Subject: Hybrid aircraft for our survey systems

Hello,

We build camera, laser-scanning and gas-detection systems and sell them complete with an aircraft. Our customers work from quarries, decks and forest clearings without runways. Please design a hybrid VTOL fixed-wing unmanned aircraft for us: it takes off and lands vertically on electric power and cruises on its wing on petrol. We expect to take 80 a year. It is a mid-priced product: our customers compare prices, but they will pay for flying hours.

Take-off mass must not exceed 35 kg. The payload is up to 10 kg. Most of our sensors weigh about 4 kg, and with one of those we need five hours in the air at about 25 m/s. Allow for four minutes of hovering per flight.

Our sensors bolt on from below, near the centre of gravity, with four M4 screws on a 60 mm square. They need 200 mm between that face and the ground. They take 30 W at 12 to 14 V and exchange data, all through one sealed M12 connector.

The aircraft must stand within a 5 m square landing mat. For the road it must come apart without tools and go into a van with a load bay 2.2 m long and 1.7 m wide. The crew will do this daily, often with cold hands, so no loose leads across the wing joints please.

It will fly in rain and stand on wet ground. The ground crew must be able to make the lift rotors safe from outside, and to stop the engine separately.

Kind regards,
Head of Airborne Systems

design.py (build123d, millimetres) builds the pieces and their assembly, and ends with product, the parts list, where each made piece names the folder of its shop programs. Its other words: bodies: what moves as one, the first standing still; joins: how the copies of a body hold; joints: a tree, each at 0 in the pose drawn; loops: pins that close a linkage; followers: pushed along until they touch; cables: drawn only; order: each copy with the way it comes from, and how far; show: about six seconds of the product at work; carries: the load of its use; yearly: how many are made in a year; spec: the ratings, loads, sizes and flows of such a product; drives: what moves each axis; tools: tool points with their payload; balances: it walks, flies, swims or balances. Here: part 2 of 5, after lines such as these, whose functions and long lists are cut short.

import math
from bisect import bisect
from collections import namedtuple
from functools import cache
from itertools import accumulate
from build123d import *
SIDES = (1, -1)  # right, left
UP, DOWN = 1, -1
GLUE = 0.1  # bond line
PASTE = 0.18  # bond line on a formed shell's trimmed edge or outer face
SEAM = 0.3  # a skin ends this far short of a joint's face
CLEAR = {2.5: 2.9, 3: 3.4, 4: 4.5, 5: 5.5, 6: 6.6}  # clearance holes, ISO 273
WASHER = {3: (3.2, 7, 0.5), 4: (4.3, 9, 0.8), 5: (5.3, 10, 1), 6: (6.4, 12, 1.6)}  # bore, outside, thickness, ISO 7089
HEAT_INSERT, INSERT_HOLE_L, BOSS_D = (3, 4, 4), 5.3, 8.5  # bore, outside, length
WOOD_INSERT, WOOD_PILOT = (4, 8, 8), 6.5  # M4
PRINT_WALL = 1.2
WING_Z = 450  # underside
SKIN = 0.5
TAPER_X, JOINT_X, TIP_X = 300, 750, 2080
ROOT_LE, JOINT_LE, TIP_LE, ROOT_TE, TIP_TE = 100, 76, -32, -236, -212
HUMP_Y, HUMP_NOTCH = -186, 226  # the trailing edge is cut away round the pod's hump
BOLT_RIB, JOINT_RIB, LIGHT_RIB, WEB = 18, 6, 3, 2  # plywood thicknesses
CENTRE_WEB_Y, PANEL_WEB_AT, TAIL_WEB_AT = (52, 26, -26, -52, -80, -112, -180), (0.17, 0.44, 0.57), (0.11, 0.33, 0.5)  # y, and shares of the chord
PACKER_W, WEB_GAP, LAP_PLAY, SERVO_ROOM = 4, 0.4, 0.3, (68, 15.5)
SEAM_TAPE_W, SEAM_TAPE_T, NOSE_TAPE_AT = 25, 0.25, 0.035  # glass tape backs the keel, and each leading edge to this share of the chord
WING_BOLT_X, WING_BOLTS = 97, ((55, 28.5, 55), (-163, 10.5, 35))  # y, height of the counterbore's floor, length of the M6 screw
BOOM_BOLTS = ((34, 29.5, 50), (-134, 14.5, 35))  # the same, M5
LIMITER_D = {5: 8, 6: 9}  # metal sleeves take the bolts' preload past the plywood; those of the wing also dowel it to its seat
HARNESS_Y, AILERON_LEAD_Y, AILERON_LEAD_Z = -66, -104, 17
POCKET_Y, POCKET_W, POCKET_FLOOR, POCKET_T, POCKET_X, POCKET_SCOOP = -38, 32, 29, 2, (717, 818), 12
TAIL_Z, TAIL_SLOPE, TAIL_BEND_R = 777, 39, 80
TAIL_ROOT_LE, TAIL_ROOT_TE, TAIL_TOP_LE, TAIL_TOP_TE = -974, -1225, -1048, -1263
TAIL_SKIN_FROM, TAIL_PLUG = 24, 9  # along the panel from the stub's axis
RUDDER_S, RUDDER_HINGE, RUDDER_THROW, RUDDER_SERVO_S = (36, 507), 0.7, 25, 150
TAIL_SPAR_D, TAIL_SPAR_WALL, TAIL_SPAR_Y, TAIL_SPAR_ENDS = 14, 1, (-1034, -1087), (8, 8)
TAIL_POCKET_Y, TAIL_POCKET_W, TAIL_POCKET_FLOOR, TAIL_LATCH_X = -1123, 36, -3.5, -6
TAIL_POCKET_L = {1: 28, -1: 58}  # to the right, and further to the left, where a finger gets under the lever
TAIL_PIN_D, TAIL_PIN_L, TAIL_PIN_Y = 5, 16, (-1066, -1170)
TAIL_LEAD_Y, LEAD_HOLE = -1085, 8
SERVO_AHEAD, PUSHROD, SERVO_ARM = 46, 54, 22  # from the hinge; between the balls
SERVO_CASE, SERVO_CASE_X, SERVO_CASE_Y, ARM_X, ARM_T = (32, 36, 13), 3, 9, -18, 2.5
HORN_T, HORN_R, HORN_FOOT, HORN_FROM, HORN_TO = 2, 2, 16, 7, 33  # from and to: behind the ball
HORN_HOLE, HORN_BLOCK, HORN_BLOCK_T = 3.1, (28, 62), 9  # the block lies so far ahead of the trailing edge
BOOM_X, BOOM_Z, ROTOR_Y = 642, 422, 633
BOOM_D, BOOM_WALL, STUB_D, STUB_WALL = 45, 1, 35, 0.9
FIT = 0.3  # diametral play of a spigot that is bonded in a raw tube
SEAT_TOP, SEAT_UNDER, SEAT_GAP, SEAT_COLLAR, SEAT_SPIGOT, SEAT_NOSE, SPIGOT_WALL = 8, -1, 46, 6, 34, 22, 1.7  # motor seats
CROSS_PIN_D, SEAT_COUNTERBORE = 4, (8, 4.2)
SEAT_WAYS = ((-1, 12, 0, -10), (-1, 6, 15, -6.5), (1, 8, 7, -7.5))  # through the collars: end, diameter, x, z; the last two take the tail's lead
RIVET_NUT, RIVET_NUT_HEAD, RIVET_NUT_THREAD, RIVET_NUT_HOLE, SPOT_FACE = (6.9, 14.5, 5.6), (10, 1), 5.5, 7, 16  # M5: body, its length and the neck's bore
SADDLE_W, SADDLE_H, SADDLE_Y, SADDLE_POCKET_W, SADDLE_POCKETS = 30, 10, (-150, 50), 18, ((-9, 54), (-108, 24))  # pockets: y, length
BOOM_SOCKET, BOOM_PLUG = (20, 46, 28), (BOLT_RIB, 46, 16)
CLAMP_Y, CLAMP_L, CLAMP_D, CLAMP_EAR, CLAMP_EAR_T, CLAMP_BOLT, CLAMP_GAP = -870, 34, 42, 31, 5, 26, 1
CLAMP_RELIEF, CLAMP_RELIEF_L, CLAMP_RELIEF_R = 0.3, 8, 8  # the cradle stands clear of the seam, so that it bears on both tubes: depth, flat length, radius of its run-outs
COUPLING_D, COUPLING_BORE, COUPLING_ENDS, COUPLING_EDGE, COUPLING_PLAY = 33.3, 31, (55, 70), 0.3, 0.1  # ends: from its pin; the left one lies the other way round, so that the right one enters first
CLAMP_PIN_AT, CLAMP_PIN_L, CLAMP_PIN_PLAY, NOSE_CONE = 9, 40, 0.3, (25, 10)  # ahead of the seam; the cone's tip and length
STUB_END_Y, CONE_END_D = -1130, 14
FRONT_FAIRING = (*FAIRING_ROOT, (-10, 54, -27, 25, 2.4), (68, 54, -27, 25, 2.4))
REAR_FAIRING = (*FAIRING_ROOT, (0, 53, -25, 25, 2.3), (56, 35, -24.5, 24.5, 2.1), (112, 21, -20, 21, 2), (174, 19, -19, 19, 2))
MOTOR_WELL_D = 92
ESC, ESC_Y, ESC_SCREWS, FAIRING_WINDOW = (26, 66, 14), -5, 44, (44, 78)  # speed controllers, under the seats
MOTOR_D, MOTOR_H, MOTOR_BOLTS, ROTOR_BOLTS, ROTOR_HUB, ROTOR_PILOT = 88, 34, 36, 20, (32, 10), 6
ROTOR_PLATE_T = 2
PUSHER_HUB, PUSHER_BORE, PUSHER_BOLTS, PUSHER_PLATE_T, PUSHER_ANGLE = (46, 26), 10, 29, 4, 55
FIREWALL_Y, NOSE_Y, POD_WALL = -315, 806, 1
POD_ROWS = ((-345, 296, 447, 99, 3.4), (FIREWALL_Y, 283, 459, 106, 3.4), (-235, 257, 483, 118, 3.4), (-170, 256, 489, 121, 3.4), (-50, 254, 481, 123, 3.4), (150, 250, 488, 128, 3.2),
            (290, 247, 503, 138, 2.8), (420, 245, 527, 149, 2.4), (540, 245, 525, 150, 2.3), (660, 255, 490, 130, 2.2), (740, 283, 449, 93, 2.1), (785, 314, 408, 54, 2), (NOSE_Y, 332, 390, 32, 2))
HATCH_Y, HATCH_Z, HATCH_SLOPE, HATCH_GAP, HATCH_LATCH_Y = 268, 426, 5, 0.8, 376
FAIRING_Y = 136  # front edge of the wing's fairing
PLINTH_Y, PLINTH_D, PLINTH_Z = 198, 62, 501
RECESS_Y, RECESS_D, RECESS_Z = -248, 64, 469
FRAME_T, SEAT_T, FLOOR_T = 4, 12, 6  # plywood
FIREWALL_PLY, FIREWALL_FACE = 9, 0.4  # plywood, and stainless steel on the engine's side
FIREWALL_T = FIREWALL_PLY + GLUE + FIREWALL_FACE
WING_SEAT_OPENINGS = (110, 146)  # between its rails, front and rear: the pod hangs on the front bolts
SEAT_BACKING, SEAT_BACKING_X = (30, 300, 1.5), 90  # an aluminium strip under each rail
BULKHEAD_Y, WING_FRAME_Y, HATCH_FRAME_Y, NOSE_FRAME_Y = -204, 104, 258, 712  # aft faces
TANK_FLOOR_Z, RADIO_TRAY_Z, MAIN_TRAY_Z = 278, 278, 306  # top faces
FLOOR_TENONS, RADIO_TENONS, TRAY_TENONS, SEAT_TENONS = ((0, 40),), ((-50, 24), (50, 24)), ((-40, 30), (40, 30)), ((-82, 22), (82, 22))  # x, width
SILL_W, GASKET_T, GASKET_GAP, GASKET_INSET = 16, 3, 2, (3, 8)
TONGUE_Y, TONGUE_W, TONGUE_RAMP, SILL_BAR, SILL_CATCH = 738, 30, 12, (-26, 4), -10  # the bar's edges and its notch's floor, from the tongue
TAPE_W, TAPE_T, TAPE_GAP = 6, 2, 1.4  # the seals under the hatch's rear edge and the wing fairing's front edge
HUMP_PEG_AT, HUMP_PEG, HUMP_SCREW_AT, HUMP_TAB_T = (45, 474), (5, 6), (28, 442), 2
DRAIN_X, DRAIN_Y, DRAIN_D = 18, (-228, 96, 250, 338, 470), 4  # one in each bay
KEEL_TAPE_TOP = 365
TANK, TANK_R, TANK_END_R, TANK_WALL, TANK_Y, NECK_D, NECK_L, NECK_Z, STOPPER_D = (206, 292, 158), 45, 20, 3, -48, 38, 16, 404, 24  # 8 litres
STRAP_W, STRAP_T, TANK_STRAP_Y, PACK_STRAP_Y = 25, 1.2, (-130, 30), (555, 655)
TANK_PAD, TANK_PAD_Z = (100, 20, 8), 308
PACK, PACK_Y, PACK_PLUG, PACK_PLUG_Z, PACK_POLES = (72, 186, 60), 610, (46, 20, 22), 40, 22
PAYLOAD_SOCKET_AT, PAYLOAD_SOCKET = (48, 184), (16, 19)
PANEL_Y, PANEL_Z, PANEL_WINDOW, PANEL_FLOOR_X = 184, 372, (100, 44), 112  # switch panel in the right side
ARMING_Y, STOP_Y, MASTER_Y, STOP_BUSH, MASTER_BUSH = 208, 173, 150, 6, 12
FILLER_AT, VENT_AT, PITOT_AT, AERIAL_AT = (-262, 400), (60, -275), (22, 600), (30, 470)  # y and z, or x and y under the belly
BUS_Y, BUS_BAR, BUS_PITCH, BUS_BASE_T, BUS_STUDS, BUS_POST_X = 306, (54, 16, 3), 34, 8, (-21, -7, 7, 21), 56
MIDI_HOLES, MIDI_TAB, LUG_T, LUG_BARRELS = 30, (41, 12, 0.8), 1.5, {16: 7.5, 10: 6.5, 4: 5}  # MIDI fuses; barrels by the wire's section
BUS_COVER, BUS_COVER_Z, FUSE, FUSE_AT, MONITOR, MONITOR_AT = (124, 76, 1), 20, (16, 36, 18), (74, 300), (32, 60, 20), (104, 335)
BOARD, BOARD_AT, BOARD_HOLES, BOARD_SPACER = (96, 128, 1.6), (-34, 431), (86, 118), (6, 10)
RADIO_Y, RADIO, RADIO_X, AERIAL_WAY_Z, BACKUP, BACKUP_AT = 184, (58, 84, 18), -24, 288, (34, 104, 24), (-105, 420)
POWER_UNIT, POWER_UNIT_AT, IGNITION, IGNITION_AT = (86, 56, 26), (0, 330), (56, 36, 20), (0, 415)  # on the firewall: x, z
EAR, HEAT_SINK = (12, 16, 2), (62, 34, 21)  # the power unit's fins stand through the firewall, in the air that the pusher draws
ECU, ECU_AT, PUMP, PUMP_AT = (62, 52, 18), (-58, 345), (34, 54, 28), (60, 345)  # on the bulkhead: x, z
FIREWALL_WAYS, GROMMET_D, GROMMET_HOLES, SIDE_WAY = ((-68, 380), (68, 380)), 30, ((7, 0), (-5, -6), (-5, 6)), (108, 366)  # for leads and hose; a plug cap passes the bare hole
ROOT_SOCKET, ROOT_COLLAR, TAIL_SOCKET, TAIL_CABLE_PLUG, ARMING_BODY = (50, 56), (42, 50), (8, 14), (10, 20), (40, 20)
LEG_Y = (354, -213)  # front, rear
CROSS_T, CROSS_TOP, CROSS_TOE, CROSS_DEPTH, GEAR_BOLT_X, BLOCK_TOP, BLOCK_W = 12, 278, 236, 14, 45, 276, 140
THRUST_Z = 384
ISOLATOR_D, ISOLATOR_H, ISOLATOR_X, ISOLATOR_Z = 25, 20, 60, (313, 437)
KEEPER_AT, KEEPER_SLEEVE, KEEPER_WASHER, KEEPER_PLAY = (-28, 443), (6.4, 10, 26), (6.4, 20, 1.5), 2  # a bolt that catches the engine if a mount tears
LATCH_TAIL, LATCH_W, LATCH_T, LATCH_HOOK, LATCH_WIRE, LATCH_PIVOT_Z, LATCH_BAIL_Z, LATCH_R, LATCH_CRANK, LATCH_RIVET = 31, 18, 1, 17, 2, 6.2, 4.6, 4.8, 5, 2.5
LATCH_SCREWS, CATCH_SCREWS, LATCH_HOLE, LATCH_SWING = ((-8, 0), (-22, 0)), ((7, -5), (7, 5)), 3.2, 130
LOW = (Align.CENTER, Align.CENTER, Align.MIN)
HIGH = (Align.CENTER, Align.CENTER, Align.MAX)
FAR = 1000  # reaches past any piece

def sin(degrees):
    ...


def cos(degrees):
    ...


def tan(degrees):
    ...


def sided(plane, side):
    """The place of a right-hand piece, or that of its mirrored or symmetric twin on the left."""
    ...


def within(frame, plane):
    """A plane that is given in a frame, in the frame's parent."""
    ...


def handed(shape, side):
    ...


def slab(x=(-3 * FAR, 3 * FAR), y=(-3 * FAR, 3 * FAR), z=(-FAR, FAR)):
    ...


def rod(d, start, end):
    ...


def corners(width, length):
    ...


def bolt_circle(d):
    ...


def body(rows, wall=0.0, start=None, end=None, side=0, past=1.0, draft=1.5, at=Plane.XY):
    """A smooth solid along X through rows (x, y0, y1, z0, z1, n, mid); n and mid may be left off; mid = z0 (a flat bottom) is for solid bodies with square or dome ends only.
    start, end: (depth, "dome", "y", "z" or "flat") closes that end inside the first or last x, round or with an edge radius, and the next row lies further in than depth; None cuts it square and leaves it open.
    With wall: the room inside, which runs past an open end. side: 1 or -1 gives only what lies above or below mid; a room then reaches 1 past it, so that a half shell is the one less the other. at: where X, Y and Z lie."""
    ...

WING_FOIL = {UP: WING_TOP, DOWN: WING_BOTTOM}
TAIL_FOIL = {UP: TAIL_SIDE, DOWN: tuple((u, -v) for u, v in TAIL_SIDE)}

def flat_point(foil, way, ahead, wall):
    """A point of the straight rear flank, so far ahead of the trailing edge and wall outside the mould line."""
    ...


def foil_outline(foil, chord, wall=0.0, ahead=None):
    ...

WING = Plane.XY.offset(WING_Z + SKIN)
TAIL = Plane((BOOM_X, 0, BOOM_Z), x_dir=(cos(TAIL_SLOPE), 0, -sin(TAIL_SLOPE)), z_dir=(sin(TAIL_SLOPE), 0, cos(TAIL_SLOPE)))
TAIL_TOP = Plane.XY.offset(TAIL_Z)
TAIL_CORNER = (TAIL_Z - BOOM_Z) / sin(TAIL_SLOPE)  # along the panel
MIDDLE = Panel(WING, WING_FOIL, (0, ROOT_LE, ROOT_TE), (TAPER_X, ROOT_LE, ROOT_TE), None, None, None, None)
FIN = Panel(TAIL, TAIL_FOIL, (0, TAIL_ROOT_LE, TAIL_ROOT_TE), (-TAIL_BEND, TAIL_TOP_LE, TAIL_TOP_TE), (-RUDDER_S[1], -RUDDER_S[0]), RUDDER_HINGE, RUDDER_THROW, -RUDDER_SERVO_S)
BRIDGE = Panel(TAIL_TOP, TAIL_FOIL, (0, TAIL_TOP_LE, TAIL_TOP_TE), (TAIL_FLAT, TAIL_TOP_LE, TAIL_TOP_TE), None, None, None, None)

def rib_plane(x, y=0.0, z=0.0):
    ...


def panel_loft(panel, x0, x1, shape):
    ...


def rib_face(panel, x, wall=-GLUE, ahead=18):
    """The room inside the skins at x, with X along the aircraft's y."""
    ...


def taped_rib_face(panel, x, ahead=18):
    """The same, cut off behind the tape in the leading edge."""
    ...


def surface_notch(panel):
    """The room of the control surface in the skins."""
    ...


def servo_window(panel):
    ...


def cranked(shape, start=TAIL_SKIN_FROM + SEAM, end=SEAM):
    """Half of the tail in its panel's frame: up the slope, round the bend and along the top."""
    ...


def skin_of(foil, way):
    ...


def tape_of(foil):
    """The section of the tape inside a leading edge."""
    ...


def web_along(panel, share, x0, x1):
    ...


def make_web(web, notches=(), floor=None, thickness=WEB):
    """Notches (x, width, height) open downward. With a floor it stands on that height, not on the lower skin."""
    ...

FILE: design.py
SERVO_AXIS_Z = SKIN + GLUE + SERVO_CASE[2] / 2
BALL_DROP = SERVO_ARM - SERVO_AXIS_Z  # the pushrod runs this far below the skin
HORN_EYE = BALL_DROP - PASTE


def horn_blade(drop):
    eye = HORN_EYE + drop
    return ((-HORN_TO, HORN_R + HORN_T), (-HORN_FROM, HORN_R + HORN_T), (-HORN_FROM, HORN_R + HORN_T + 2), (4.5, eye - 4), (4.5, eye + 4.5), (-4.5, eye + 4.5), (-HORN_TO, HORN_R + HORN_T + 5))


def make_horn(drop=0):
    """The foot's bonded face lies on z = 0, the blade stands up at x = 0 and the foot points to -x."""
    with BuildPart() as horn:
        with BuildSketch(Plane.XZ.offset(HORN_FROM)):
            RectangleRounded(2 * HORN_FOOT, 40, HORN_R + HORN_T, align=(Align.MAX, Align.MIN))
            with Locations((-HORN_T, HORN_T)):
                RectangleRounded(2 * HORN_FOOT, 40, HORN_R, align=(Align.MAX, Align.MIN), mode=Mode.SUBTRACT)
            Rectangle(HORN_FOOT, HORN_R + HORN_T, align=(Align.MAX, Align.MIN), mode=Mode.INTERSECT)
        extrude(amount=HORN_TO - HORN_FROM)
        with BuildSketch(Plane.YZ):
            Polygon(*horn_blade(drop), align=None)
            with Locations((0, HORN_EYE + drop)):
                Circle(HORN_HOLE / 2, mode=Mode.SUBTRACT)
        extrude(amount=-HORN_T)
    return horn.part


def make_horn_block(panel):
    """Fills a control surface over its horn. X runs forward from the trailing edge."""
    with BuildPart() as block:
        with BuildSketch():
            Polygon(*[flat_point(panel.foil, way, ahead, -GLUE) for way in (DOWN, UP) for ahead in HORN_BLOCK[::-way]], align=None)
        extrude(amount=HORN_BLOCK_T)
    return block.part


# Tail

TOP_IN_TAIL = Plane(TAIL.location.inverse() * TAIL_TOP.location)


def make_tail_skin(way, side):
    with BuildPart() as skin:
        add(cranked(skin_of(TAIL_FOIL, way)))
        add(surface_notch(FIN), mode=Mode.SUBTRACT)
        if way == UP:
            with BuildSketch(TOP_IN_TAIL):
                with Locations((0, TAIL_POCKET_Y)):
                    RectangleRounded(2 * TAIL_POCKET_L[side], TAIL_POCKET_W, 3)
            extrude(amount=20, mode=Mode.SUBTRACT)
        else:
            add(servo_window(FIN), mode=Mode.SUBTRACT)
    return handed(skin.part, side)


# The spar's ends and corner, in the panel's frame
SPAR_CORNER = Vector(-TAIL_CORNER, TAIL_SPAR_Y[1], 0)
SPAR_WAY = (SPAR_CORNER - Vector(0, TAIL_SPAR_Y[0], 0)).normalized()
SPAR_FOOT = Vector(0, TAIL_SPAR_Y[0], 0) - SPAR_WAY * TAIL_SPAR_ENDS[0]
SPAR_HEAD = TOP_IN_TAIL.from_local_coords((TAIL_SPAR_ENDS[1], TAIL_SPAR_Y[1], 0))
SPAR_BEND = SPAR_WAY.get_angle(SPAR_HEAD - SPAR_CORNER)
SPAR_LEGS = ((SPAR_CORNER - SPAR_FOOT).length, (SPAR_HEAD - SPAR_CORNER).length)
TAIL_SPAR = within(TAIL, Plane(SPAR_FOOT, x_dir=SPAR_WAY, z_dir=SPAR_WAY.cross(SPAR_HEAD - SPAR_CORNER)))


def make_tail_spar():
    with BuildPart() as spar:
        with BuildLine():
            FilletPolyline((0, 0), (SPAR_LEGS[0], 0), (SPAR_LEGS[0] + SPAR_LEGS[1] * cos(SPAR_BEND), SPAR_LEGS[1] * sin(SPAR_BEND)), radius=TAIL_BEND_R)
        with BuildSketch(Plane.YZ):
            Circle(TAIL_SPAR_D / 2)
            Circle(TAIL_SPAR_D / 2 - TAIL_SPAR_WALL, mode=Mode.SUBTRACT)
        sweep()
    return spar.part


def stub_holes(play):
    """For the spar and the servo's lead, through the stub's wall and the root."""
    return [rod(TAIL_SPAR_D + play, SPAR_FOOT, SPAR_FOOT + SPAR_WAY * 60), rod(LEAD_HOLE, (0, TAIL_LEAD_Y, 0), (-60, TAIL_LEAD_Y, 0))]


def make_tail_root(side):
    """Blends the panel into the stub, plugs the skins and closes the stub with a cone."""
    bore, cone = STUB_D / 2 - STUB_WALL - FIT / 2, TAIL_ROOT_TE - 2
    plug_end = -TAIL_SKIN_FROM - TAIL_PLUG
    with BuildPart() as root:
        add(panel_loft(FIN, -2, -TAIL_SKIN_FROM, lambda chord: foil_outline(TAIL_FOIL, chord, SKIN)))
        with BuildSketch(rib_plane(-TAIL_SKIN_FROM)):
            add(rib_face(FIN, plug_end, wall=-2 * GLUE))
            add(rib_face(FIN, -TAIL_SKIN_FROM, ahead=20), mode=Mode.INTERSECT)
        extrude(amount=-TAIL_PLUG)
        with BuildSketch(rib_plane(plug_end)):
            add(rib_face(FIN, plug_end, wall=-1.5, ahead=50))
            with Locations((TAIL_SPAR_Y[0] - 3, 0)):
                Rectangle(TAIL_SPAR_D + 8, 60, mode=Mode.SUBTRACT)
        extrude(amount=-plug_end - STUB_D / 2 - PRINT_WALL - GLUE, mode=Mode.SUBTRACT)
        with BuildSketch():
            with BuildLine():
                Polyline((CONE_END_D / 2, cone), (0, cone), (0, STUB_END_Y), (STUB_D / 2, STUB_END_Y))
                TangentArc((STUB_D / 2, STUB_END_Y), (CONE_END_D / 2, cone), tangent=(0, -1))
            make_face()
        revolve(axis=Axis.Y)
        add(rod(STUB_D + 2 * GLUE, (0, STUB_END_Y, 0), (0, 0, 0)), mode=Mode.SUBTRACT)
        add(rod(2 * bore, (0, STUB_END_Y, 0), (0, STUB_END_Y + 14, 0)))
        with BuildSketch():
            Polygon((0, cone + 14), (CONE_END_D / 2 - 1, cone + 14), (bore - 3.5, STUB_END_Y - 40), (bore - 1.5, STUB_END_Y), (bore - 1.5, STUB_END_Y + 14), (0, STUB_END_Y + 14), align=None)
        revolve(axis=Axis.Y, mode=Mode.SUBTRACT)
        add(stub_holes(2 * GLUE), mode=Mode.SUBTRACT)
    return handed(root.part, side)


TAIL_RIB_X = FIN.span[0] - LIGHT_RIB


def make_tail_rib():
    spar_y = (SPAR_FOOT + SPAR_WAY * ((TAIL_RIB_X + LIGHT_RIB / 2 - SPAR_FOOT.X) / SPAR_WAY.X)).Y
    with BuildPart() as rib:
        with BuildSketch():
            add(taped_rib_face(FIN, TAIL_RIB_X, ahead=26))
            add(rib_face(FIN, TAIL_RIB_X + LIGHT_RIB, ahead=20), mode=Mode.INTERSECT)
            with Locations((spar_y, 0)):
                SlotOverall(TAIL_SPAR_D + 0.8, TAIL_SPAR_D + 2 * GLUE, mode=Mode.SUBTRACT)
        extrude(amount=LIGHT_RIB)
    return rib.part


TAIL_WEBS = [web_along(FIN, share, FIN.span[0], -s) for share, s in zip(TAIL_WEB_AT, (*[TAIL_SKIN_FROM + TAIL_PLUG] * 2, RUDDER_SERVO_S + SERVO_ROOM[0] / 2))]


def make_tail_web(k):
    return make_web(TAIL_WEBS[k])


def make_tail_tape(side):
    return handed(cranked(tape_of(TAIL_FOIL), TAIL_SKIN_FROM + TAIL_PLUG + SEAM, TAIL_PIN_L / 2), side)


def make_tail_end(side):
    """The rib at the middle of the top, with the spar's socket, the pins' holes and half of the latch pocket. The lever is on the left."""
    long, wide = TAIL_POCKET_L[side], TAIL_POCKET_W
    screws = [(TAIL_LATCH_X + LATCH_HOOK + x, y) for x, y in CATCH_SCREWS] if side > 0 else [(-TAIL_LATCH_X - x, y) for x, y in LATCH_SCREWS]
    with BuildPart() as end:
        with BuildSketch(rib_plane(0)):
            add(rib_face(BRIDGE, 0))
            with Locations((TAIL_TOP_TE + 58, 0)):
                SlotOverall(36, 4, mode=Mode.SUBTRACT)
        extrude(amount=TAIL_PIN_L / 2 - 2)
        with BuildSketch(rib_plane(0)):
            with Locations((TAIL_POCKET_Y, TAIL_POCKET_FLOOR - POCKET_T)):
                Rectangle(wide + 2 * POCKET_T, 40, align=(Align.CENTER, Align.MIN))
            with Locations((TAIL_SPAR_Y[1], 0)):
                Circle(TAIL_SPAR_D / 2 + 2)
            add(rib_face(BRIDGE, 0), mode=Mode.INTERSECT)
        extrude(amount=long + POCKET_T)
        add(slab((0, long), (TAIL_POCKET_Y - wide / 2, TAIL_POCKET_Y + wide / 2), (TAIL_POCKET_FLOOR, 20)), mode=Mode.SUBTRACT)
        add(rod(TAIL_SPAR_D + 2 * GLUE, (TAIL_SPAR_ENDS[1], TAIL_SPAR_Y[1], 0), (60, TAIL_SPAR_Y[1], 0)), mode=Mode.SUBTRACT)
        add([rod(TAIL_PIN_D + (GLUE if side > 0 else 0.3), (0, y, 0), (12, y, 0)) for y in TAIL_PIN_Y], mode=Mode.SUBTRACT)
        with Locations(*[(x, TAIL_POCKET_Y + y, TAIL_POCKET_FLOOR) for x, y in screws]):
            Cylinder(BOSS_D / 2, INSERT_HOLE_L + PRINT_WALL, align=HIGH)
            Hole(HEAT_INSERT[1] / 2, INSERT_HOLE_L)
    return handed(end.part, side)


# Booms. Their pieces lie along y, with the boom's axis at x = z = 0.

SEAT_END = SEAT_GAP + SEAT_COLLAR  # from the motor's axis to the tube's end
CROSS_PIN_Y = SEAT_END + SEAT_SPIGOT / 2
BOOM_END = ROTOR_Y - SEAT_END
EXTENSION_Y, STUB_Y = (CLAMP_Y + 0.2, -ROTOR_Y - SEAT_END), (STUB_END_Y, CLAMP_Y - 0.2)
CLAMP_PIN_Y = CLAMP_Y + CLAMP_PIN_AT
EXTENSION_BORED, STUB_BORED = COUPLING_ENDS[1] + CLAMP_PIN_AT + 3, COUPLING_ENDS[1] - CLAMP_PIN_AT + 5  # depths
SADDLE_TOP = WING_Z - BOOM_Z - GLUE / 2  # less the paint


def boom_tube(d, wall, y0, y1, holes):
    with BuildPart() as part:
        with BuildSketch(Plane.XZ.offset(-y1)):
            Circle(d / 2)
            Circle(d / 2 - wall, mode=Mode.SUBTRACT)
        extrude(amount=y1 - y0)
        if holes:
            add(holes, mode=Mode.SUBTRACT)
    return part.part


def cross_hole(y):
    return rod(CROSS_PIN_D + GLUE, (-BOOM_D, y, 0), (BOOM_D, y, 0))


def socket_slot():
    with BuildPart() as slot:
        with BuildSketch():
            with Locations((0, HARNESS_Y)):
                SlotOverall(BOOM_SOCKET[1] + 2 * GLUE, BOOM_SOCKET[0] + 2 * GLUE, rotation=90)
        extrude(amount=BOOM_D)
    return slot.part


def saddle_holes():
    return [socket_slot(), *[rod(RIVET_NUT_HOLE, (0, y, 0), (0, y, BOOM_D)) for y, _, _ in BOOM_BOLTS]]


def make_boom():
    return boom_tube(BOOM_D, BOOM_WALL, -BOOM_END, BOOM_END, saddle_holes() + [cross_hole(end * (ROTOR_Y - CROSS_PIN_Y)) for end in SIDES])


def upright_hole(y):
    return rod(CROSS_PIN_D + GLUE, (0, y, -BOOM_D), (0, y, BOOM_D))


def coupling_bore(y, depth):
    return rod(COUPLING_D + COUPLING_PLAY, (0, y, 0), (0, y + depth, 0))


def make_boom_extension():
    return boom_tube(STUB_D, STUB_WALL, *EXTENSION_Y, [cross_hole(-ROTOR_Y - CROSS_PIN_Y), upright_hole(CLAMP_PIN_Y), coupling_bore(EXTENSION_Y[0], EXTENSION_BORED)])


def make_coupling():
    """About its pin."""
    with BuildPart() as coupling:
        add(boom_tube(COUPLING_D, (COUPLING_D - COUPLING_BORE) / 2, -COUPLING_ENDS[1], COUPLING_ENDS[0], [upright_hole(0)]))
        chamfer(coupling.edges().filter_by(GeomType.CIRCLE).group_by(SortBy.RADIUS)[-1], COUPLING_EDGE)
    return coupling.part


def make_coupling_nose():
    """Steers the coupling into the stub, and holds the tail's socket. Its shoulder lies on z = 0."""
    spigot, (tip, length), bore = COUPLING_BORE / 2 - GLUE, NOSE_CONE, TAIL_SOCKET[0] / 2 + GLUE
    with BuildPart() as nose:
        with BuildSketch(Plane.XZ):
            Polygon((bore, length), (tip / 2, length), (COUPLING_D / 2 - COUPLING_EDGE, 0), (spigot, 0), (spigot, -7.5), (spigot - 0.5, -8), (spigot - 2, -8), (spigot - 2, 0), (tip / 2 - 2, length - 4), (bore, length - 4), align=None)
        revolve(axis=Axis.Z)
    return nose.part


def make_tail_stub():
    return boom_tube(STUB_D, STUB_WALL, *STUB_Y, stub_holes(0.5) + [coupling_bore(STUB_Y[1], -STUB_BORED)])


def make_boom_saddle():
    """Seats the boom under the wing. Bonded and riveted on, it also carries the boom's bending past the socket's slot."""
    aft, front = SADDLE_Y
    with BuildPart() as saddle:
        with BuildSketch(Plane.XZ.offset(-front)):
            with Locations((0, SADDLE_TOP)):
                Rectangle(SADDLE_W, SADDLE_H, align=(Align.CENTER, Align.MAX))
            Circle(BOOM_D / 2 + GLUE, mode=Mode.SUBTRACT)
        extrude(amount=front - aft)
        with BuildSketch():
            for y, length in SADDLE_POCKETS:
                with Locations((0, y)):
                    SlotOverall(length, SADDLE_POCKET_W, rotation=90)
        extrude(amount=BOOM_D, mode=Mode.SUBTRACT)
        add(saddle_holes(), mode=Mode.SUBTRACT)
        with Locations(*[(0, y, SADDLE_TOP) for y, _, _ in BOOM_BOLTS]):
            Hole(SPOT_FACE / 2, RIVET_NUT_HEAD[1])
    return saddle.part


def spigot_profile(tube_bore, end):
    """Half section of a seat's collar and hollow spigot: radius, y."""
    r = (tube_bore - FIT) / 2
    tip = SEAT_END + SEAT_SPIGOT
    points = [(BOOM_D / 2, SEAT_END), (r, SEAT_END), (r, tip - 1), (r - 0.5, tip), (r - SPIGOT_WALL, tip), (r - SPIGOT_WALL, SEAT_END), (0, SEAT_END)]
    return [(x, end * y) for x, y in points]


ESC_HOLES = [(0, end * ESC_SCREWS / 2) for end in SIDES]
ESC_THREADS = [(x, ESC_Y + y) for x, y in ESC_HOLES]


def make_motor_seat(rear):
    """A platform turned and milled from bar, which also cools the speed controller; the boom is at -y, and behind a rear seat the tail's tube is at +y."""
    nose = spigot_profile(STUB_D - 2 * STUB_WALL, 1) if rear else [(BOOM_D / 2, SEAT_NOSE), (0, SEAT_NOSE)]
    with BuildPart() as seat:
        with BuildSketch():
            Polygon(*spigot_profile(BOOM_D - 2 * BOOM_WALL, -1)[::-1], *nose, align=None)
        revolve(axis=Axis.Y)
        add([slab(y=(-SEAT_GAP, SEAT_GAP), z=z) for z in ((SEAT_TOP, BOOM_D), (-BOOM_D, SEAT_UNDER))], mode=Mode.SUBTRACT)
        with Locations(*[(x, y, SEAT_UNDER) for x, y in bolt_circle(MOTOR_BOLTS)]):
            Hole(CLEAR[4] / 2)
            Cylinder(SEAT_COUNTERBORE[0] / 2, SEAT_COUNTERBORE[1], align=LOW, mode=Mode.SUBTRACT)
        with Locations(*ESC_THREADS):
            Hole(3 / 2)  # M3
        add([rod(d, (x, end * SEAT_GAP, z), (x, end * SEAT_END, z)) for end, d, x, z in SEAT_WAYS[:1 + 2 * rear]], mode=Mode.SUBTRACT)
        add([cross_hole(end * CROSS_PIN_Y) for end in (-1, 1)[:1 + rear]], mode=Mode.SUBTRACT)
    return seat.part


def make_motor_fairing(rear):
    rows = [(y, -w, w, low, high, n, 0) for y, w, low, high, n in (REAR_FAIRING if rear else FRONT_FAIRING)]
    form = dict(end=None if rear else (58, "dome"), draft=0, at=Plane((0, 0, 0), x_dir=(0, 1, 0), z_dir=(0, 0, 1)))
    with BuildPart() as fairing:
        add(body(rows, **form))
        add(body(rows, PRINT_WALL, **form) & slab(y=(rows[1][0], rows[-2][0] if rear else FAR)), mode=Mode.SUBTRACT)
        add(rod(BOOM_D + 2 * GLUE, (0, -200, 0), (0, 0, 0)), mode=Mode.SUBTRACT)
        if rear:
            add(rod(STUB_D + 2 * GLUE, (0, 0, 0), (0, 200, 0)), mode=Mode.SUBTRACT)
        Cylinder(MOTOR_WELL_D / 2, BOOM_D, align=LOW, mode=Mode.SUBTRACT)
        with BuildSketch():  # lets the cooling air out, and the speed controller and the key in
            with Locations((0, ESC_Y)):
                RectangleRounded(*FAIRING_WINDOW, 8)
        extrude(amount=-BOOM_D, mode=Mode.SUBTRACT)
    return fairing.part


def make_clamp_half():
    """Stands along z; the tube's axis is z and the half lies at +y."""
    with BuildPart() as half:
        with BuildSketch() as outline:
            Circle(CLAMP_D / 2)
            Rectangle(2 * CLAMP_EAR, 2 * CLAMP_EAR_T + CLAMP_GAP)
            fillet([v for v in outline.vertices() if abs(v.X) < CLAMP_EAR - 1 and abs(v.Y) > 1], 0.5)
            Circle(STUB_D / 2, mode=Mode.SUBTRACT)
            with Locations((0, CLAMP_GAP / 2)):
                Rectangle(FAR, FAR, align=(Align.CENTER, Align.MAX), mode=Mode.SUBTRACT)
        extrude(amount=CLAMP_L / 2, both=True)
        with BuildSketch(Plane.XZ):
            with Locations((STUB_D / 2 + CLAMP_RELIEF - CLAMP_RELIEF_R, 0)):
                SlotCenterToCenter(CLAMP_RELIEF_L, 2 * CLAMP_RELIEF_R, rotation=90)
        revolve(axis=Axis.Z, mode=Mode.SUBTRACT)
        add([rod(d, (x, 0, 0), (x, CLAMP_D, 0)) for d, x in ((CLEAR[4], -CLAMP_BOLT), (4, CLAMP_BOLT))], mode=Mode.SUBTRACT)  # one ear is tapped M4
        add([rod(CROSS_PIN_D + CLAMP_PIN_PLAY, (0, 0, z), (0, CLAMP_PIN_L / 2 + CLAMP_PIN_PLAY, z)) for z in (-CLAMP_PIN_AT, CLAMP_PIN_AT)], mode=Mode.SUBTRACT)  # one of these sits on the coupling's pin
    return half.part


def clamp_plate(d, thickness, bore, bolts, screw):
    with BuildPart() as plate:
        with BuildSketch():
            Circle(d / 2)
            Circle(bore / 2, mode=Mode.SUBTRACT)
            with Locations(*bolt_circle(bolts)):
                Circle(CLEAR[screw] / 2, mode=Mode.SUBTRACT)
        extrude(amount=thickness)
    return plate.part


def make_rotor_plate():
    return clamp_plate(ROTOR_HUB[0] - 2, ROTOR_PLATE_T, ROTOR_PILOT + 0.3, ROTOR_BOLTS, 3)


def make_pusher_plate():
    return clamp_plate(PUSHER_HUB[0] - 2, PUSHER_PLATE_T, PUSHER_BORE + 0.3, PUSHER_BOLTS, 4)


# Pod. Its shells stand in the aircraft's frame; frames and trays lie flat.

POD_PLANE = Plane((0, 0, 0), x_dir=(0, 1, 0), z_dir=(1, 0, 0))  # the halves part on it
HATCH_PLANE = Plane((0, HATCH_Y, HATCH_Z), x_dir=(1, 0, 0), z_dir=(0, sin(HATCH_SLOPE), cos(HATCH_SLOPE)))
RIM_Z = WING_Z - SEAM


@cache
def pod_body(wall=0.0, side=0):
    """The pod's outside, or the room inside that wall; side=1 gives its right half."""
    return body([(y, low, high, -w, w, n, 0) for y, low, high, w, n in POD_ROWS], wall, end=(8, "dome"), side=side, draft=2, at=POD_PLANE)


def pod_spot(start, way):
    """The plane that touches the pod's outside where a line from within leaves it, X as nearly up or forward as it can be."""
    hits = pod_body().find_intersection_points(Axis(start, way))
    point, normal = max(hits, key=lambda hit: hit[0].dot(Vector(way)))
    guide = Vector(0, 1, 0) if way[2] else Vector(0, 0, 1)
    return Plane(point, x_dir=guide - normal * guide.dot(normal), z_dir=normal)


def side_spot(y, z):
    return pod_spot((0, y, z), (1, 0, 0))


def belly_spot(x, y):
    return pod_spot((x, y, THRUST_Z), (0, 0, -1))


def hatch_level(y):
    return HATCH_Z - (y - HATCH_Y) * tan(HATCH_SLOPE)


def hatch_latch_plane():
    """The right latch's base, below the seam."""
    return Plane(side_spot(HATCH_LATCH_Y, hatch_level(HATCH_LATCH_Y) - 25).location * Location((15, 0, GLUE)))


def hatch_catch_plane():
    """Above the seam, leaning in with the hatch."""
    return Plane(hatch_latch_plane().location * Location((16, 0, -1.9), (0, 12, 0)))


def shell_holes(side):
    """(place, diameter) of each hole that is drilled in a half, as if it were the right one; Z of the place points out."""
    plumb = lambda x, y: Plane(belly_spot(x, y).origin, z_dir=(0, 0, -1))
    latch = hatch_latch_plane()
    holes = [(latch.shift_origin(latch.from_local_coords(at)), CLEAR[3]) for at in LATCH_SCREWS]
    holes += [(plumb(GEAR_BOLT_X, y), 10) for y in LEG_Y]  # wide, so that no bolt bears on the shell
    if side > 0:
        holes += [(side_spot(*FILLER_AT), 12.2), (belly_spot(*VENT_AT), 8.2), (belly_spot(*PITOT_AT), 8.2), (belly_spot(*AERIAL_AT), 8.2), (pod_spot((14, PLINTH_Y, THRUST_Z), (0, 0, 1)), 6)]
        holes += [(belly_spot(*PAYLOAD_SOCKET_AT), PAYLOAD_SOCKET[0] + 0.5), *[(belly_spot(DRAIN_X, y), DRAIN_D) for y in DRAIN_Y]]
    return holes


def hatch_holes():
    catch = hatch_catch_plane()
    return [(sided(catch.shift_origin(catch.from_local_coords(at)), side), CLEAR[3]) for side in SIDES for at in CATCH_SCREWS]


def bores(holes):
    return [rod(d, place.origin - place.z_dir * 6, place.origin + place.z_dir * 6) for place, d in holes]


def make_pod_half(side):
    with BuildPart() as half:
        add(pod_body(0, 1))
        add(pod_body(POD_WALL, 1), mode=Mode.SUBTRACT)
        split(bisect_by=Plane.YZ.offset(PASTE / 2))
        with BuildSketch(Plane.YZ) as openings:
            with Locations((FAIRING_Y, RIM_Z)):  # saddle of the wing and the hump
                RectangleRounded(FAR, 200, 2, align=(Align.MAX, Align.MIN))
            with Locations(Location((HATCH_Y - HATCH_GAP / 2, HATCH_Z - HATCH_GAP / 2), -HATCH_SLOPE)):
                RectangleRounded(FAR, 300, 2, align=(Align.MIN, Align.MIN))
            with Locations((FIREWALL_Y, 0)):
                Rectangle(100, 2 * FAR, align=(Align.MAX, Align.CENTER))
            if side > 0:
                with Locations((PANEL_Y, PANEL_Z)):
                    RectangleRounded(*PANEL_WINDOW, 5)
        extrude(amount=200, both=True, mode=Mode.SUBTRACT)
        add(bores(shell_holes(side)), mode=Mode.SUBTRACT)
    return handed(half.part, side)


def make_keel_tape():
    with BuildPart() as tape:
        add(pod_body(POD_WALL + GLUE) & slab((-SEAM_TAPE_W / 2, SEAM_TAPE_W / 2), (FIREWALL_Y + FIREWALL_T + 1, FAR), (0, KEEL_TAPE_TOP)))
        add(pod_body(POD_WALL + GLUE + SEAM_TAPE_T), mode=Mode.SUBTRACT)
    return tape.part


def make_hatch():
    above = slab(y=(HATCH_GAP / 2, FAR), z=(HATCH_GAP / 2, 300)).moved(HATCH_PLANE.location)
    with BuildPart() as hatch:
        add(pod_body() & above)
        add(pod_body(POD_WALL), mode=Mode.SUBTRACT)
        add(bores(hatch_holes()), mode=Mode.SUBTRACT)
    return hatch.part


@cache
def wing_root(wall):
    """The middle of the wing, so far outside its skin, in the aircraft's frame."""
    return panel_loft(MIDDLE, -TAPER_X, TAPER_X, lambda chord: foil_outline(WING_FOIL, chord, SKIN + wall)).moved(WING.location)


def wing_blend(y0, y1, room_y, land=0.0):
    """A part of the pod's back that is bonded on the wing; land is the height of its edge."""
    with BuildPart() as blend:
        add(pod_body() & slab(y=(y0, y1), z=(WING_Z + SEAM, FAR)))
        add(wing_root(2 * GLUE).moved(Location((0, 0, land))), mode=Mode.SUBTRACT)
        if land:
            for face in [f for f in blend.faces() if f.normal_at().Z < -0.9]:
                extrude(face, amount=land, dir=(0, 0, -1))
        add((pod_body(PRINT_WALL) & slab(y=room_y)) - wing_root(GLUE + PRINT_WALL), mode=Mode.SUBTRACT)
        with Locations(*[(side * WING_BOLT_X, y, WING_Z) for side in SIDES for y, _, _ in WING_BOLTS]):
            Cylinder(WASHER[6][1] / 2 + 1, 60, align=LOW, mode=Mode.SUBTRACT)
    return blend.part.solids().sort_by(SortBy.VOLUME)[-1]


def make_wing_fairing():
    return wing_blend(ROOT_LE - 40, FAIRING_Y - 2 * SEAM, (ROOT_LE - 20, FAR))


def make_hump_nose():
    return wing_blend(HUMP_Y + SEAM, -60, (-FAR, HUMP_Y + 40), land=0.8)


HUMP_PEGS = [(side * HUMP_PEG_AT[0], HUMP_PEG_AT[1]) for side in SIDES]


def make_hump():
    """The cover of the engine's bay: two pegs slide into the bulkhead, and one screw holds its tab on the firewall."""
    tab_y, peg_y = (FIREWALL_Y - HUMP_TAB_T, FIREWALL_Y), BULKHEAD_Y - SEAM
    with BuildPart() as hump:
        add(pod_body() & slab(y=(FIREWALL_Y, HUMP_Y - SEAM), z=(RIM_Z + GLUE, FAR)))
        cup = rod(RECESS_D + 2 * PRINT_WALL, (0, RECESS_Y, RECESS_Z - PRINT_WALL), (0, RECESS_Y, FAR))
        add(pod_body(POD_WALL) - cup, mode=Mode.SUBTRACT)
        with Locations((0, RECESS_Y, RECESS_Z)):
            Cylinder(RECESS_D / 2, 40, align=LOW, mode=Mode.SUBTRACT)
        add(pod_body() & slab((-44, 44), tab_y, (RIM_Z + GLUE, FAR)))
        with BuildSketch(Plane.XZ.offset(-FIREWALL_Y)):
            with Locations((HUMP_SCREW_AT[0], HUMP_SCREW_AT[1] + 2)):
                RectangleRounded(24, 20, 4)
            with Locations(HUMP_SCREW_AT):
                Circle(CLEAR[4] / 2, mode=Mode.SUBTRACT)
        extrude(amount=HUMP_TAB_T)
        for x, z in HUMP_PEGS:
            add(pod_body(POD_WALL / 2) & slab((x - 5, x + 5), (peg_y - 6, peg_y), (z - 5, FAR)))
            add(make_dowel(HUMP_PEG[0], HUMP_PEG[1] + 1).moved(Plane((x, peg_y - 1, z), z_dir=(0, 1, 0)).location))
    return hump.part


def make_plinth():
    with BuildPart() as plinth:
        with Locations((0, PLINTH_Y, PLINTH_Z)):
            Cylinder(PLINTH_D / 2, 30, align=HIGH)
        fillet(plinth.edges().sort_by(Axis.Z)[-1], 1)
        with Locations((0, PLINTH_Y, PLINTH_Z - PRINT_WALL)):
            Cylinder(PLINTH_D / 2 - 3, 30, align=HIGH, mode=Mode.SUBTRACT)
        add(pod_body().moved(Location((0, 0, GLUE))), mode=Mode.SUBTRACT)
    return plinth.part

def lining(plane, thickness, inset=2 * GLUE, outside=False, count=40):
    """The largest flat piece of that thickness that lies on plane inside the pod, less inset; or the smallest hole that clears the pod's outside."""
    def edge_at(level):
        cut = (pod_body() if outside else pod_body(POD_WALL)).intersect(Face.make_rect(3 * FAR, 3 * FAR, plane.offset(level)))
        right = max((e for e in cut.edges() if e.center().X > 1), key=lambda e: e.length)
        flat = right.moved(plane.offset(level).location.inverse())
        return flat if (flat @ 0).Y < (flat @ 1).Y else flat.reversed()

    first, second = edge_at(0), edge_at(thickness)
    other = second.positions([k / (10 * count) for k in range(10 * count + 1)])
    points = []
    for k in range(count + 1):
        p, way = first @ (k / count), first % (k / count)
        inward = Vector(-way.Y, way.X)
        step = (min(other, key=lambda q: (q - p).length) - p).dot(inward)
        p += inward * ((min if outside else max)(step, 0) + inset)
        points.append(Vector(p.X if 0 < k < count else 0, p.Y))
    right = Edge.make_spline(points)
    return Face(Wire([right, right.mirror(Plane.YZ)]))


def frame_plane(y, thickness):
    """Of a frame whose aft face is at y: X across, Y up, Z aft."""
    return Plane.XZ.offset(-y - thickness)


def frame_face(y, thickness, inset=2 * GLUE):
    """A frame's outline, with a notch over the keel's tape."""
    face = lining(frame_plane(y, thickness), thickness, inset)
    return face - Rectangle(SEAM_TAPE_W + 2, 2, mode=Mode.PRIVATE).moved(Location((0, face.bounding_box().min.Y + 0.5)))


def mortises(tenons, top, thickness):
    with BuildSketch() as slots:
        for x, width in tenons:
            with Locations((x, top - thickness / 2)):
                Rectangle(width + 2 * GLUE, thickness + 2 * GLUE)
    return slots.sketch


def tenoned(tenons, y0, y1):
    """Tongues that pass through the frames at both ends of a tray."""
    with BuildSketch() as tongues:
        for x, width in tenons:
            with Locations((x, (y0 + y1) / 2)):
                Rectangle(width, y1 - y0 + 2 * FRAME_T)
    return tongues.sketch


def ear_screws(size):
    """Where two M4 screws hold a unit by its ears."""
    return [(side * (size[0] + EAR[0]) / 2, 0) for side in SIDES]


def strap_slots(at, width):
    """For a strap round something of that width."""
    with BuildSketch() as slots:
        with Locations(*[(at[0] + side * (width + STRAP_T) / 2, at[1]) for side in SIDES]):
            SlotOverall(STRAP_W + 6, 5, rotation=90)
    return slots.sketch


ISOLATORS = [(side * ISOLATOR_X, z) for z in ISOLATOR_Z for side in SIDES]
UNIT_SCREWS = [(at[0] + x, at[1] + z) for size, at in ((POWER_UNIT, POWER_UNIT_AT), (IGNITION, IGNITION_AT)) for x, z in ear_screws(size)]


def firewall_outline(depth):
    """Fits the pod, which narrows aft, so far back from the firewall's front; with the holes that pass both the wood and its steel face."""
    with BuildSketch() as outline:
        add(lining(frame_plane(FIREWALL_Y, FIREWALL_T), depth))
        with Locations(*ISOLATORS, KEEPER_AT):
            Circle(CLEAR[6] / 2, mode=Mode.SUBTRACT)
        with Locations(*FIREWALL_WAYS):
            Circle(GROMMET_D / 2, mode=Mode.SUBTRACT)
        with Locations(POWER_UNIT_AT):
            RectangleRounded(HEAT_SINK[0] + 2, HEAT_SINK[1] + 2, 2, mode=Mode.SUBTRACT)
    return outline.sketch


def make_firewall():
    with BuildPart() as wall:
        with BuildSketch():
            add(firewall_outline(FIREWALL_PLY))
            with Locations(*UNIT_SCREWS, HUMP_SCREW_AT):
                Circle(WOOD_PILOT / 2, mode=Mode.SUBTRACT)
        extrude(amount=FIREWALL_PLY)
    return wall.part


def make_firewall_face():
    """It also covers the blind side of the units' inserts."""
    with BuildPart() as sheet:
        with BuildSketch():
            add(firewall_outline(FIREWALL_T))
            with Locations(HUMP_SCREW_AT):
                Circle(WOOD_INSERT[1] / 2 + SEAM, mode=Mode.SUBTRACT)
        extrude(amount=FIREWALL_FACE)
    return sheet.part


def side_ways():
    """Slots in a frame for the leads that run along the tank."""
    with BuildSketch() as ways:
        with Locations(*[(side * SIDE_WAY[0], SIDE_WAY[1]) for side in SIDES]):
            SlotOverall(36, 10, rotation=90)
    return ways.sketch


def make_bulkhead():
    with BuildPart() as wall:
        with BuildSketch():
            add(frame_face(BULKHEAD_Y, FRAME_T))
            add([mortises(FLOOR_TENONS, TANK_FLOOR_Z, FLOOR_T), mortises(SEAT_TENONS, WING_Z, SEAT_T), side_ways()], mode=Mode.SUBTRACT)
            with Locations((0, NECK_Z)):
                Circle(NECK_D / 2 + 6, mode=Mode.SUBTRACT)
            with Locations((0, 345), (-65, 405), (65, 405)):
                Circle(17, mode=Mode.SUBTRACT)
            with Locations(*HUMP_PEGS):
                Circle(HUMP_PEG[0] / 2 + SEAM, mode=Mode.SUBTRACT)
            add([strap_slots(ECU_AT, ECU[0]), strap_slots(PUMP_AT, PUMP[0])], mode=Mode.SUBTRACT)
        extrude(amount=FRAME_T)
    return wall.part


def make_wing_frame():
    with BuildPart() as frame:
        with BuildSketch():
            add(frame_face(WING_FRAME_Y, FRAME_T, inset=PRINT_WALL - POD_WALL + GLUE))
            add([mortises(FLOOR_TENONS, TANK_FLOOR_Z, FLOOR_T), mortises(RADIO_TENONS, RADIO_TRAY_Z, FRAME_T), mortises(SEAT_TENONS, WING_Z, SEAT_T), side_ways()], mode=Mode.SUBTRACT)
            with Locations((0, 372)):
                RectangleRounded(180, 104, 36, mode=Mode.SUBTRACT)
            with Locations((0, 436)):
                RectangleRounded(110, 56, 14, mode=Mode.SUBTRACT)
        extrude(amount=FRAME_T)
    return frame.part


def make_hatch_frame():
    with BuildPart() as frame:
        with BuildSketch():
            add(frame_face(HATCH_FRAME_Y, FRAME_T))
            with Locations((0, AERIAL_WAY_Z - 8)):
                RectangleRounded(56, 30, 10, mode=Mode.SUBTRACT)
            with BuildSketch(mode=Mode.SUBTRACT):
                add(lining(frame_plane(HATCH_FRAME_Y, FRAME_T), FRAME_T, inset=SILL_W + 2))
                with Locations((0, MAIN_TRAY_Z + 8)):
                    Rectangle(FAR, FAR, align=(Align.CENTER, Align.MIN), mode=Mode.INTERSECT)
            add([mortises(RADIO_TENONS, RADIO_TRAY_Z, FRAME_T), mortises(TRAY_TENONS, MAIN_TRAY_Z, FRAME_T)], mode=Mode.SUBTRACT)
        extrude(amount=FRAME_T)
    return frame.part


LEG_FRAME_Y = LEG_Y[0] + BOLT_RIB / 2


def make_leg_frame():
    with BuildPart() as frame:
        with BuildSketch():
            add(frame_face(LEG_FRAME_Y, FRAME_T))
            with Locations((0, MAIN_TRAY_Z - FRAME_T)):
                Rectangle(FAR, FAR, align=(Align.CENTER, Align.MIN), mode=Mode.SUBTRACT)
            with Locations((0, AERIAL_WAY_Z)):
                Circle(6, mode=Mode.SUBTRACT)
        extrude(amount=FRAME_T)
    return frame.part


def make_nose_frame():
    """Also the end stop of the lift batteries, and the web under the sill's bar."""
    with BuildPart() as frame:
        with BuildSketch():
            add(frame_face(NOSE_FRAME_Y, FRAME_T))
            with Locations((0, hatch_level(NOSE_FRAME_Y + FRAME_T) + SILL_LEVEL / cos(HATCH_SLOPE))):
                Rectangle(FAR, FAR, align=(Align.CENTER, Align.MIN), mode=Mode.SUBTRACT)
            with Locations((0, 341)):
                SlotOverall(150, 42, mode=Mode.SUBTRACT)
            add(mortises(TRAY_TENONS, MAIN_TRAY_Z, FRAME_T), mode=Mode.SUBTRACT)
        extrude(amount=FRAME_T)
    return frame.part


BAY_Y = (BULKHEAD_Y + FRAME_T, WING_FRAME_Y)  # the tank's bay


def make_wing_seat():
    with BuildPart() as seat:
        with BuildSketch():
            add(lining(Plane.XY.offset(WING_Z - SEAT_T), SEAT_T, inset=-GLUE / 2, count=80))
            with Locations((0, sum(BAY_Y) / 2)):
                Rectangle(FAR, BAY_Y[1] - BAY_Y[0], mode=Mode.INTERSECT)
            add(tenoned(SEAT_TENONS, *BAY_Y))
            with Locations((0, HARNESS_Y + ROOT_SOCKET[1] / 2 - 10)):
                RectangleRounded(WING_SEAT_OPENINGS[0], 300, 15, align=(Align.CENTER, Align.MIN), mode=Mode.SUBTRACT)
            with Locations((0, HARNESS_Y - ROOT_SOCKET[1] / 2 - 18)):
                RectangleRounded(WING_SEAT_OPENINGS[1], 300, 15, align=(Align.CENTER, Align.MAX), mode=Mode.SUBTRACT)
            with Locations((0, HARNESS_Y)):
                Rectangle(ROOT_SOCKET[0] + 2 * GLUE, ROOT_SOCKET[1] + 2 * GLUE, mode=Mode.SUBTRACT)
            with Locations(*[(side * WING_BOLT_X, y) for side in SIDES for y, _, _ in WING_BOLTS]):
                Circle(LIMITER_D[6] / 2 + 0.2, mode=Mode.SUBTRACT)
        extrude(amount=SEAT_T)
    return seat.part


def make_seat_backing():
    """Stiffens a rail of the wing seat, and spreads the pull of its nut plates."""
    with BuildPart() as strip:
        with BuildSketch():
            with Locations((0, sum(BAY_Y) / 2)):
                RectangleRounded(*SEAT_BACKING[:2], 4)
            with Locations(*[(WING_BOLT_X - SEAT_BACKING_X, y) for y, _, _ in WING_BOLTS]):
                Circle(CLEAR[6] / 2, mode=Mode.SUBTRACT)
        extrude(amount=SEAT_BACKING[2])
    return strip.part


def make_tank_floor():
    with BuildPart() as floor:
        with BuildSketch():
            with Locations((0, sum(BAY_Y) / 2)):
                Rectangle(TANK[0] - 2 * TANK_R - 8, BAY_Y[1] - BAY_Y[0])
            add(tenoned(FLOOR_TENONS, *BAY_Y))
            with Locations(*[(0, y) for y in TANK_STRAP_Y]):
                SlotOverall(90, 46, rotation=90, mode=Mode.SUBTRACT)
        extrude(amount=FLOOR_T)
    return floor.part


def make_radio_tray():
    y0, y1 = WING_FRAME_Y + FRAME_T, HATCH_FRAME_Y
    with BuildPart() as tray:
        with BuildSketch():
            with Locations((0, (y0 + y1) / 2)):
                Rectangle(2 * RADIO_TENONS[1][0] + RADIO_TENONS[1][1] + 8, y1 - y0)
            add(tenoned(RADIO_TENONS, y0, y1))
            with Locations((RADIO_X, RADIO_Y)):
                SlotOverall(64, 36, rotation=90, mode=Mode.SUBTRACT)
            add(strap_slots((RADIO_X, RADIO_Y), RADIO[0]), mode=Mode.SUBTRACT)
            with Locations((38, PAYLOAD_SOCKET_AT[1])):  # for the payload's leads
                SlotOverall(110, 38, rotation=90, mode=Mode.SUBTRACT)
        extrude(amount=FRAME_T)
    return tray.part


BOARD_SCREWS = [(BOARD_AT[0] + x, BOARD_AT[1] + y) for x, y in corners(*BOARD_HOLES)]
PACKS_W = 2 * PACK[0] + 2


def make_main_tray():
    y0, y1 = HATCH_FRAME_Y + FRAME_T, NOSE_FRAME_Y
    with BuildPart() as tray:
        with BuildSketch():
            Polygon((-92, y0), (92, y0), (92, y1 - 70), (74, y1), (-74, y1), (-92, y1 - 70), align=None)
            add(tenoned(TRAY_TENONS, y0, y1))
            for at, size in ((MONITOR_AT, MONITOR), (BACKUP_AT, BACKUP)):
                with Locations(at):
                    RectangleRounded(*size[:2], 3)
            with Locations(*BOARD_SCREWS):
                Circle(CLEAR[3] / 2, mode=Mode.SUBTRACT)
            add([strap_slots(BACKUP_AT, BACKUP[0]), *[strap_slots((0, y), PACKS_W) for y in PACK_STRAP_Y]], mode=Mode.SUBTRACT)
            with Locations(BOARD_AT):
                RectangleRounded(60, 90, 12, mode=Mode.SUBTRACT)
            with Locations(*[(side * 36, PACK_Y) for side in SIDES]):
                SlotOverall(150, 38, rotation=90, mode=Mode.SUBTRACT)
            with Locations((40, 495)):  # for the pitot's hose
                SlotOverall(36, 20, mode=Mode.SUBTRACT)
        extrude(amount=FRAME_T)
    return tray.part


SILL_LEVEL = -GASKET_GAP / 2 - FRAME_T
SILL_PLANE = HATCH_PLANE.offset(SILL_LEVEL)
RIM_PLANE, GASKET_PLANE = HATCH_PLANE.offset(GASKET_GAP / 2), HATCH_PLANE.offset(-GASKET_GAP / 2)
TAPE_Y = (HATCH_GAP / 2, HATCH_GAP / 2 + TAPE_W)  # from the seam towards the cover
RIM_START = TAPE_Y[1] + 1
TONGUE_AT = (TONGUE_Y - HATCH_Y) / cos(HATCH_SLOPE)


def horseshoe(plane, thickness, start, insets=(2 * GLUE, SILL_W), bar=None):
    """A band along the hatch's seam, with a bar across the nose."""
    with BuildPart() as band:
        with BuildSketch():
            add(lining(plane, thickness, insets[0], count=90))
            with BuildSketch(mode=Mode.SUBTRACT):
                add(lining(plane, thickness, insets[1], count=60))
                if bar:
                    with Locations((0, bar[0])):
                        Rectangle(FAR, bar[1], align=(Align.CENTER, Align.MIN), mode=Mode.SUBTRACT)
            with Locations((0, start)):
                Rectangle(FAR, FAR, align=(Align.CENTER, Align.MIN), mode=Mode.INTERSECT)
        extrude(amount=thickness)
    return band.part


def make_sill():
    """A notch in its bar steers the hatch's tongue to the middle and holds it there."""
    cheek = TONGUE_W / 2 + 2 * GLUE
    half = [(cheek, SILL_CATCH), (cheek, SILL_BAR[1] - 7), (cheek + 7, SILL_BAR[1]), (cheek + 7, SILL_BAR[1] + 1)]
    with BuildPart() as sill:
        add(horseshoe(SILL_PLANE, FRAME_T, HATCH_FRAME_Y + FRAME_T - HATCH_Y + 0.6, bar=(TONGUE_AT + SILL_BAR[0], SILL_BAR[1] - SILL_BAR[0])))
        with BuildSketch():
            with Locations((0, TONGUE_AT)):
                Polygon(*half, *[(-x, y) for x, y in half[::-1]], align=None)
        extrude(amount=FRAME_T, mode=Mode.SUBTRACT)
    return sill.part


def make_hatch_rim():
    return horseshoe(RIM_PLANE, FRAME_T, RIM_START, bar=(TONGUE_AT - 14, 26))


FORMER_PLANE = Plane(RIM_PLANE.from_local_coords((0, TONGUE_AT, FRAME_T)), x_dir=(1, 0, 0), z_dir=-RIM_PLANE.y_dir)


def make_hatch_former():
    """Stands on the rim's bar, and leads the tongue's pull into the hatch."""
    with BuildPart() as former:
        with BuildSketch():
            add(lining(FORMER_PLANE, FRAME_T))
            Rectangle(FAR, FAR, align=(Align.CENTER, Align.MIN), mode=Mode.INTERSECT)
            with Locations((0, 28)):
                SlotOverall(80, 26, mode=Mode.SUBTRACT)
        extrude(amount=FRAME_T)
    return former.part


def make_gasket():
    """At its free thickness; the rim squeezes it by a third, with 55 N all round."""
    return horseshoe(GASKET_PLANE, GASKET_T, RIM_START, GASKET_INSET)


# The two seams across the pod's back: a plane whose Y points from the pod's edge to the cover, and the cover's wall
HATCH_SEAM, WING_SEAM = (GASKET_PLANE, POD_WALL), (Plane((0, FAIRING_Y - SEAM, RIM_Z), x_dir=(-1, 0, 0), z_dir=(0, 0, 1)), PRINT_WALL)


def over_seam(seam, y, low=GLUE):
    return slab(y=y, z=(low, 300)).moved(seam[0].location)


def joggle(seam, wall, reach, low=GLUE):
    """The room so far inside a lip's outer face, which lies under the pod's edge and steps down under the cover's."""
    fixed = pod_body(POD_WALL + PASTE + wall) & over_seam(seam, (-reach, -2 * HATCH_GAP - wall / 4), low)
    free = pod_body(seam[1] + TAPE_GAP + wall) & over_seam(seam, (-wall / 4, reach), low)
    ends = [block.faces().filter_by(GeomType.PLANE).sort_by(Axis((0, 0, 0), seam[0].y_dir))[end].outer_wire() for block, end in ((fixed, -1), (free, 0))]
    return fixed + Solid.make_loft(ends, ruled=True) + free


def make_lip(seam):
    with BuildPart() as lip:
        add(joggle(seam, 0, TAPE_Y[1]) & over_seam(seam, (1 - TAPE_Y[1], FAR)))
        add(joggle(seam, POD_WALL, 2 * TAPE_W, 0), mode=Mode.SUBTRACT)
    return lip.part


def make_lip_tape(seam):
    """At its free thickness; the cover squeezes it by three tenths."""
    with BuildPart() as tape:
        add(pod_body(seam[1] + TAPE_GAP - TAPE_T) & over_seam(seam, TAPE_Y))
        add(pod_body(seam[1] + TAPE_GAP - GLUE / 2), mode=Mode.SUBTRACT)
    return tape.part


def make_tongue():
    """Hangs from the hatch's rim. Its ramp hooks aft under the sill's bar, and draws the nose down on the gasket."""
    drop, ramp, tip, thick = GASKET_GAP + FRAME_T, 6, SILL_CATCH - 9, 4
    with BuildPart() as tongue:
        with BuildSketch(Plane.YZ):
            Polygon((8, 0), (-8, 0), (-8, -drop), (tip + ramp, -drop), (tip, -drop - ramp * tan(TONGUE_RAMP)), (tip, -drop - thick), (-2, -drop - thick), (8, -2), align=None)
        extrude(amount=TONGUE_W / 2, both=True)
        chamfer(tongue.edges().filter_by(Axis.Z).group_by(Axis.Y)[0], 4)
    return tongue.part


def make_switch_panel():
    """A well behind the right side, for the arming plug and the two switches."""
    rim = 5
    with BuildPart() as panel:
        with BuildSketch(Plane.YZ.offset(PANEL_FLOOR_X - 2)):
            with Locations((PANEL_Y, PANEL_Z)):
                RectangleRounded(PANEL_WINDOW[0] + rim, PANEL_WINDOW[1] + rim, 5 + rim / 2)
        extrude(amount=40)
        add(pod_body(POD_WALL).moved(Location((-GLUE, 0, 0))), mode=Mode.INTERSECT)
        with BuildSketch(Plane.YZ.offset(PANEL_FLOOR_X)):
            with Locations((PANEL_Y, PANEL_Z)):
                RectangleRounded(*PANEL_WINDOW, 5)
        extrude(amount=40, mode=Mode.SUBTRACT)
        with BuildSketch(Plane.YZ):
            with Locations((ARMING_Y, PANEL_Z)):
                Rectangle(*[size + 2 * GLUE for size in ARMING_BODY])
            for y, bush in ((STOP_Y, STOP_BUSH), (MASTER_Y, MASTER_BUSH)):
                with Locations((y, PANEL_Z)):
                    Circle(bush / 2 + GLUE)
        extrude(amount=200, mode=Mode.SUBTRACT)
    return panel.part


def tank_body(wall):
    """Along y, about its middle, with the neck aft."""
    neck_z = NECK_Z - TANK_FLOOR_Z - TANK[2] / 2
    with BuildPart() as tank:
        with BuildSketch(Plane.XZ):
            RectangleRounded(TANK[0] - 2 * wall, TANK[2] - 2 * wall, TANK_R - wall)
        extrude(amount=TANK[1] / 2 - wall, both=True)
        fillet(tank.faces().filter_by(Axis.Y).edges(), TANK_END_R - wall)
        with BuildSketch(Plane.XZ):
            with Locations((0, neck_z)):
                Circle(NECK_D / 2 - wall)
        extrude(amount=TANK[1] / 2 + NECK_L - wall)
        fillet(tank.edges(Select.NEW), 2 + wall)
        fillet(tank.faces().sort_by(Axis.Y)[0].edges(), 6 - wall)
    return tank.part


def make_tank():
    neck_z = NECK_Z - TANK_FLOOR_Z - TANK[2] / 2
    with BuildPart() as tank:
        add(tank_body(0))
        add(tank_body(TANK_WALL), mode=Mode.SUBTRACT)
        add(rod(STOPPER_D, (0, -TANK[1] / 2, neck_z), (0, -TANK[1], neck_z)), mode=Mode.SUBTRACT)
    return tank.part


def make_tank_pad():
    with BuildPart() as pad:
        Box(*TANK_PAD, align=LOW)
    return pad.part


BUS_NUTS = [(x, end * BUS_PITCH / 2) for end in SIDES for x in BUS_STUDS]  # minus, then plus
FEED_NUTS = [(side * (BUS_STUDS[-1] + MIDI_HOLES), -BUS_PITCH / 2) for side in SIDES]  # at the fuses' outer ends
BUS_POSTS = [(side * BUS_POST_X, 0) for side in SIDES]
BUS_TOP = BUS_BASE_T + BUS_BAR[2]
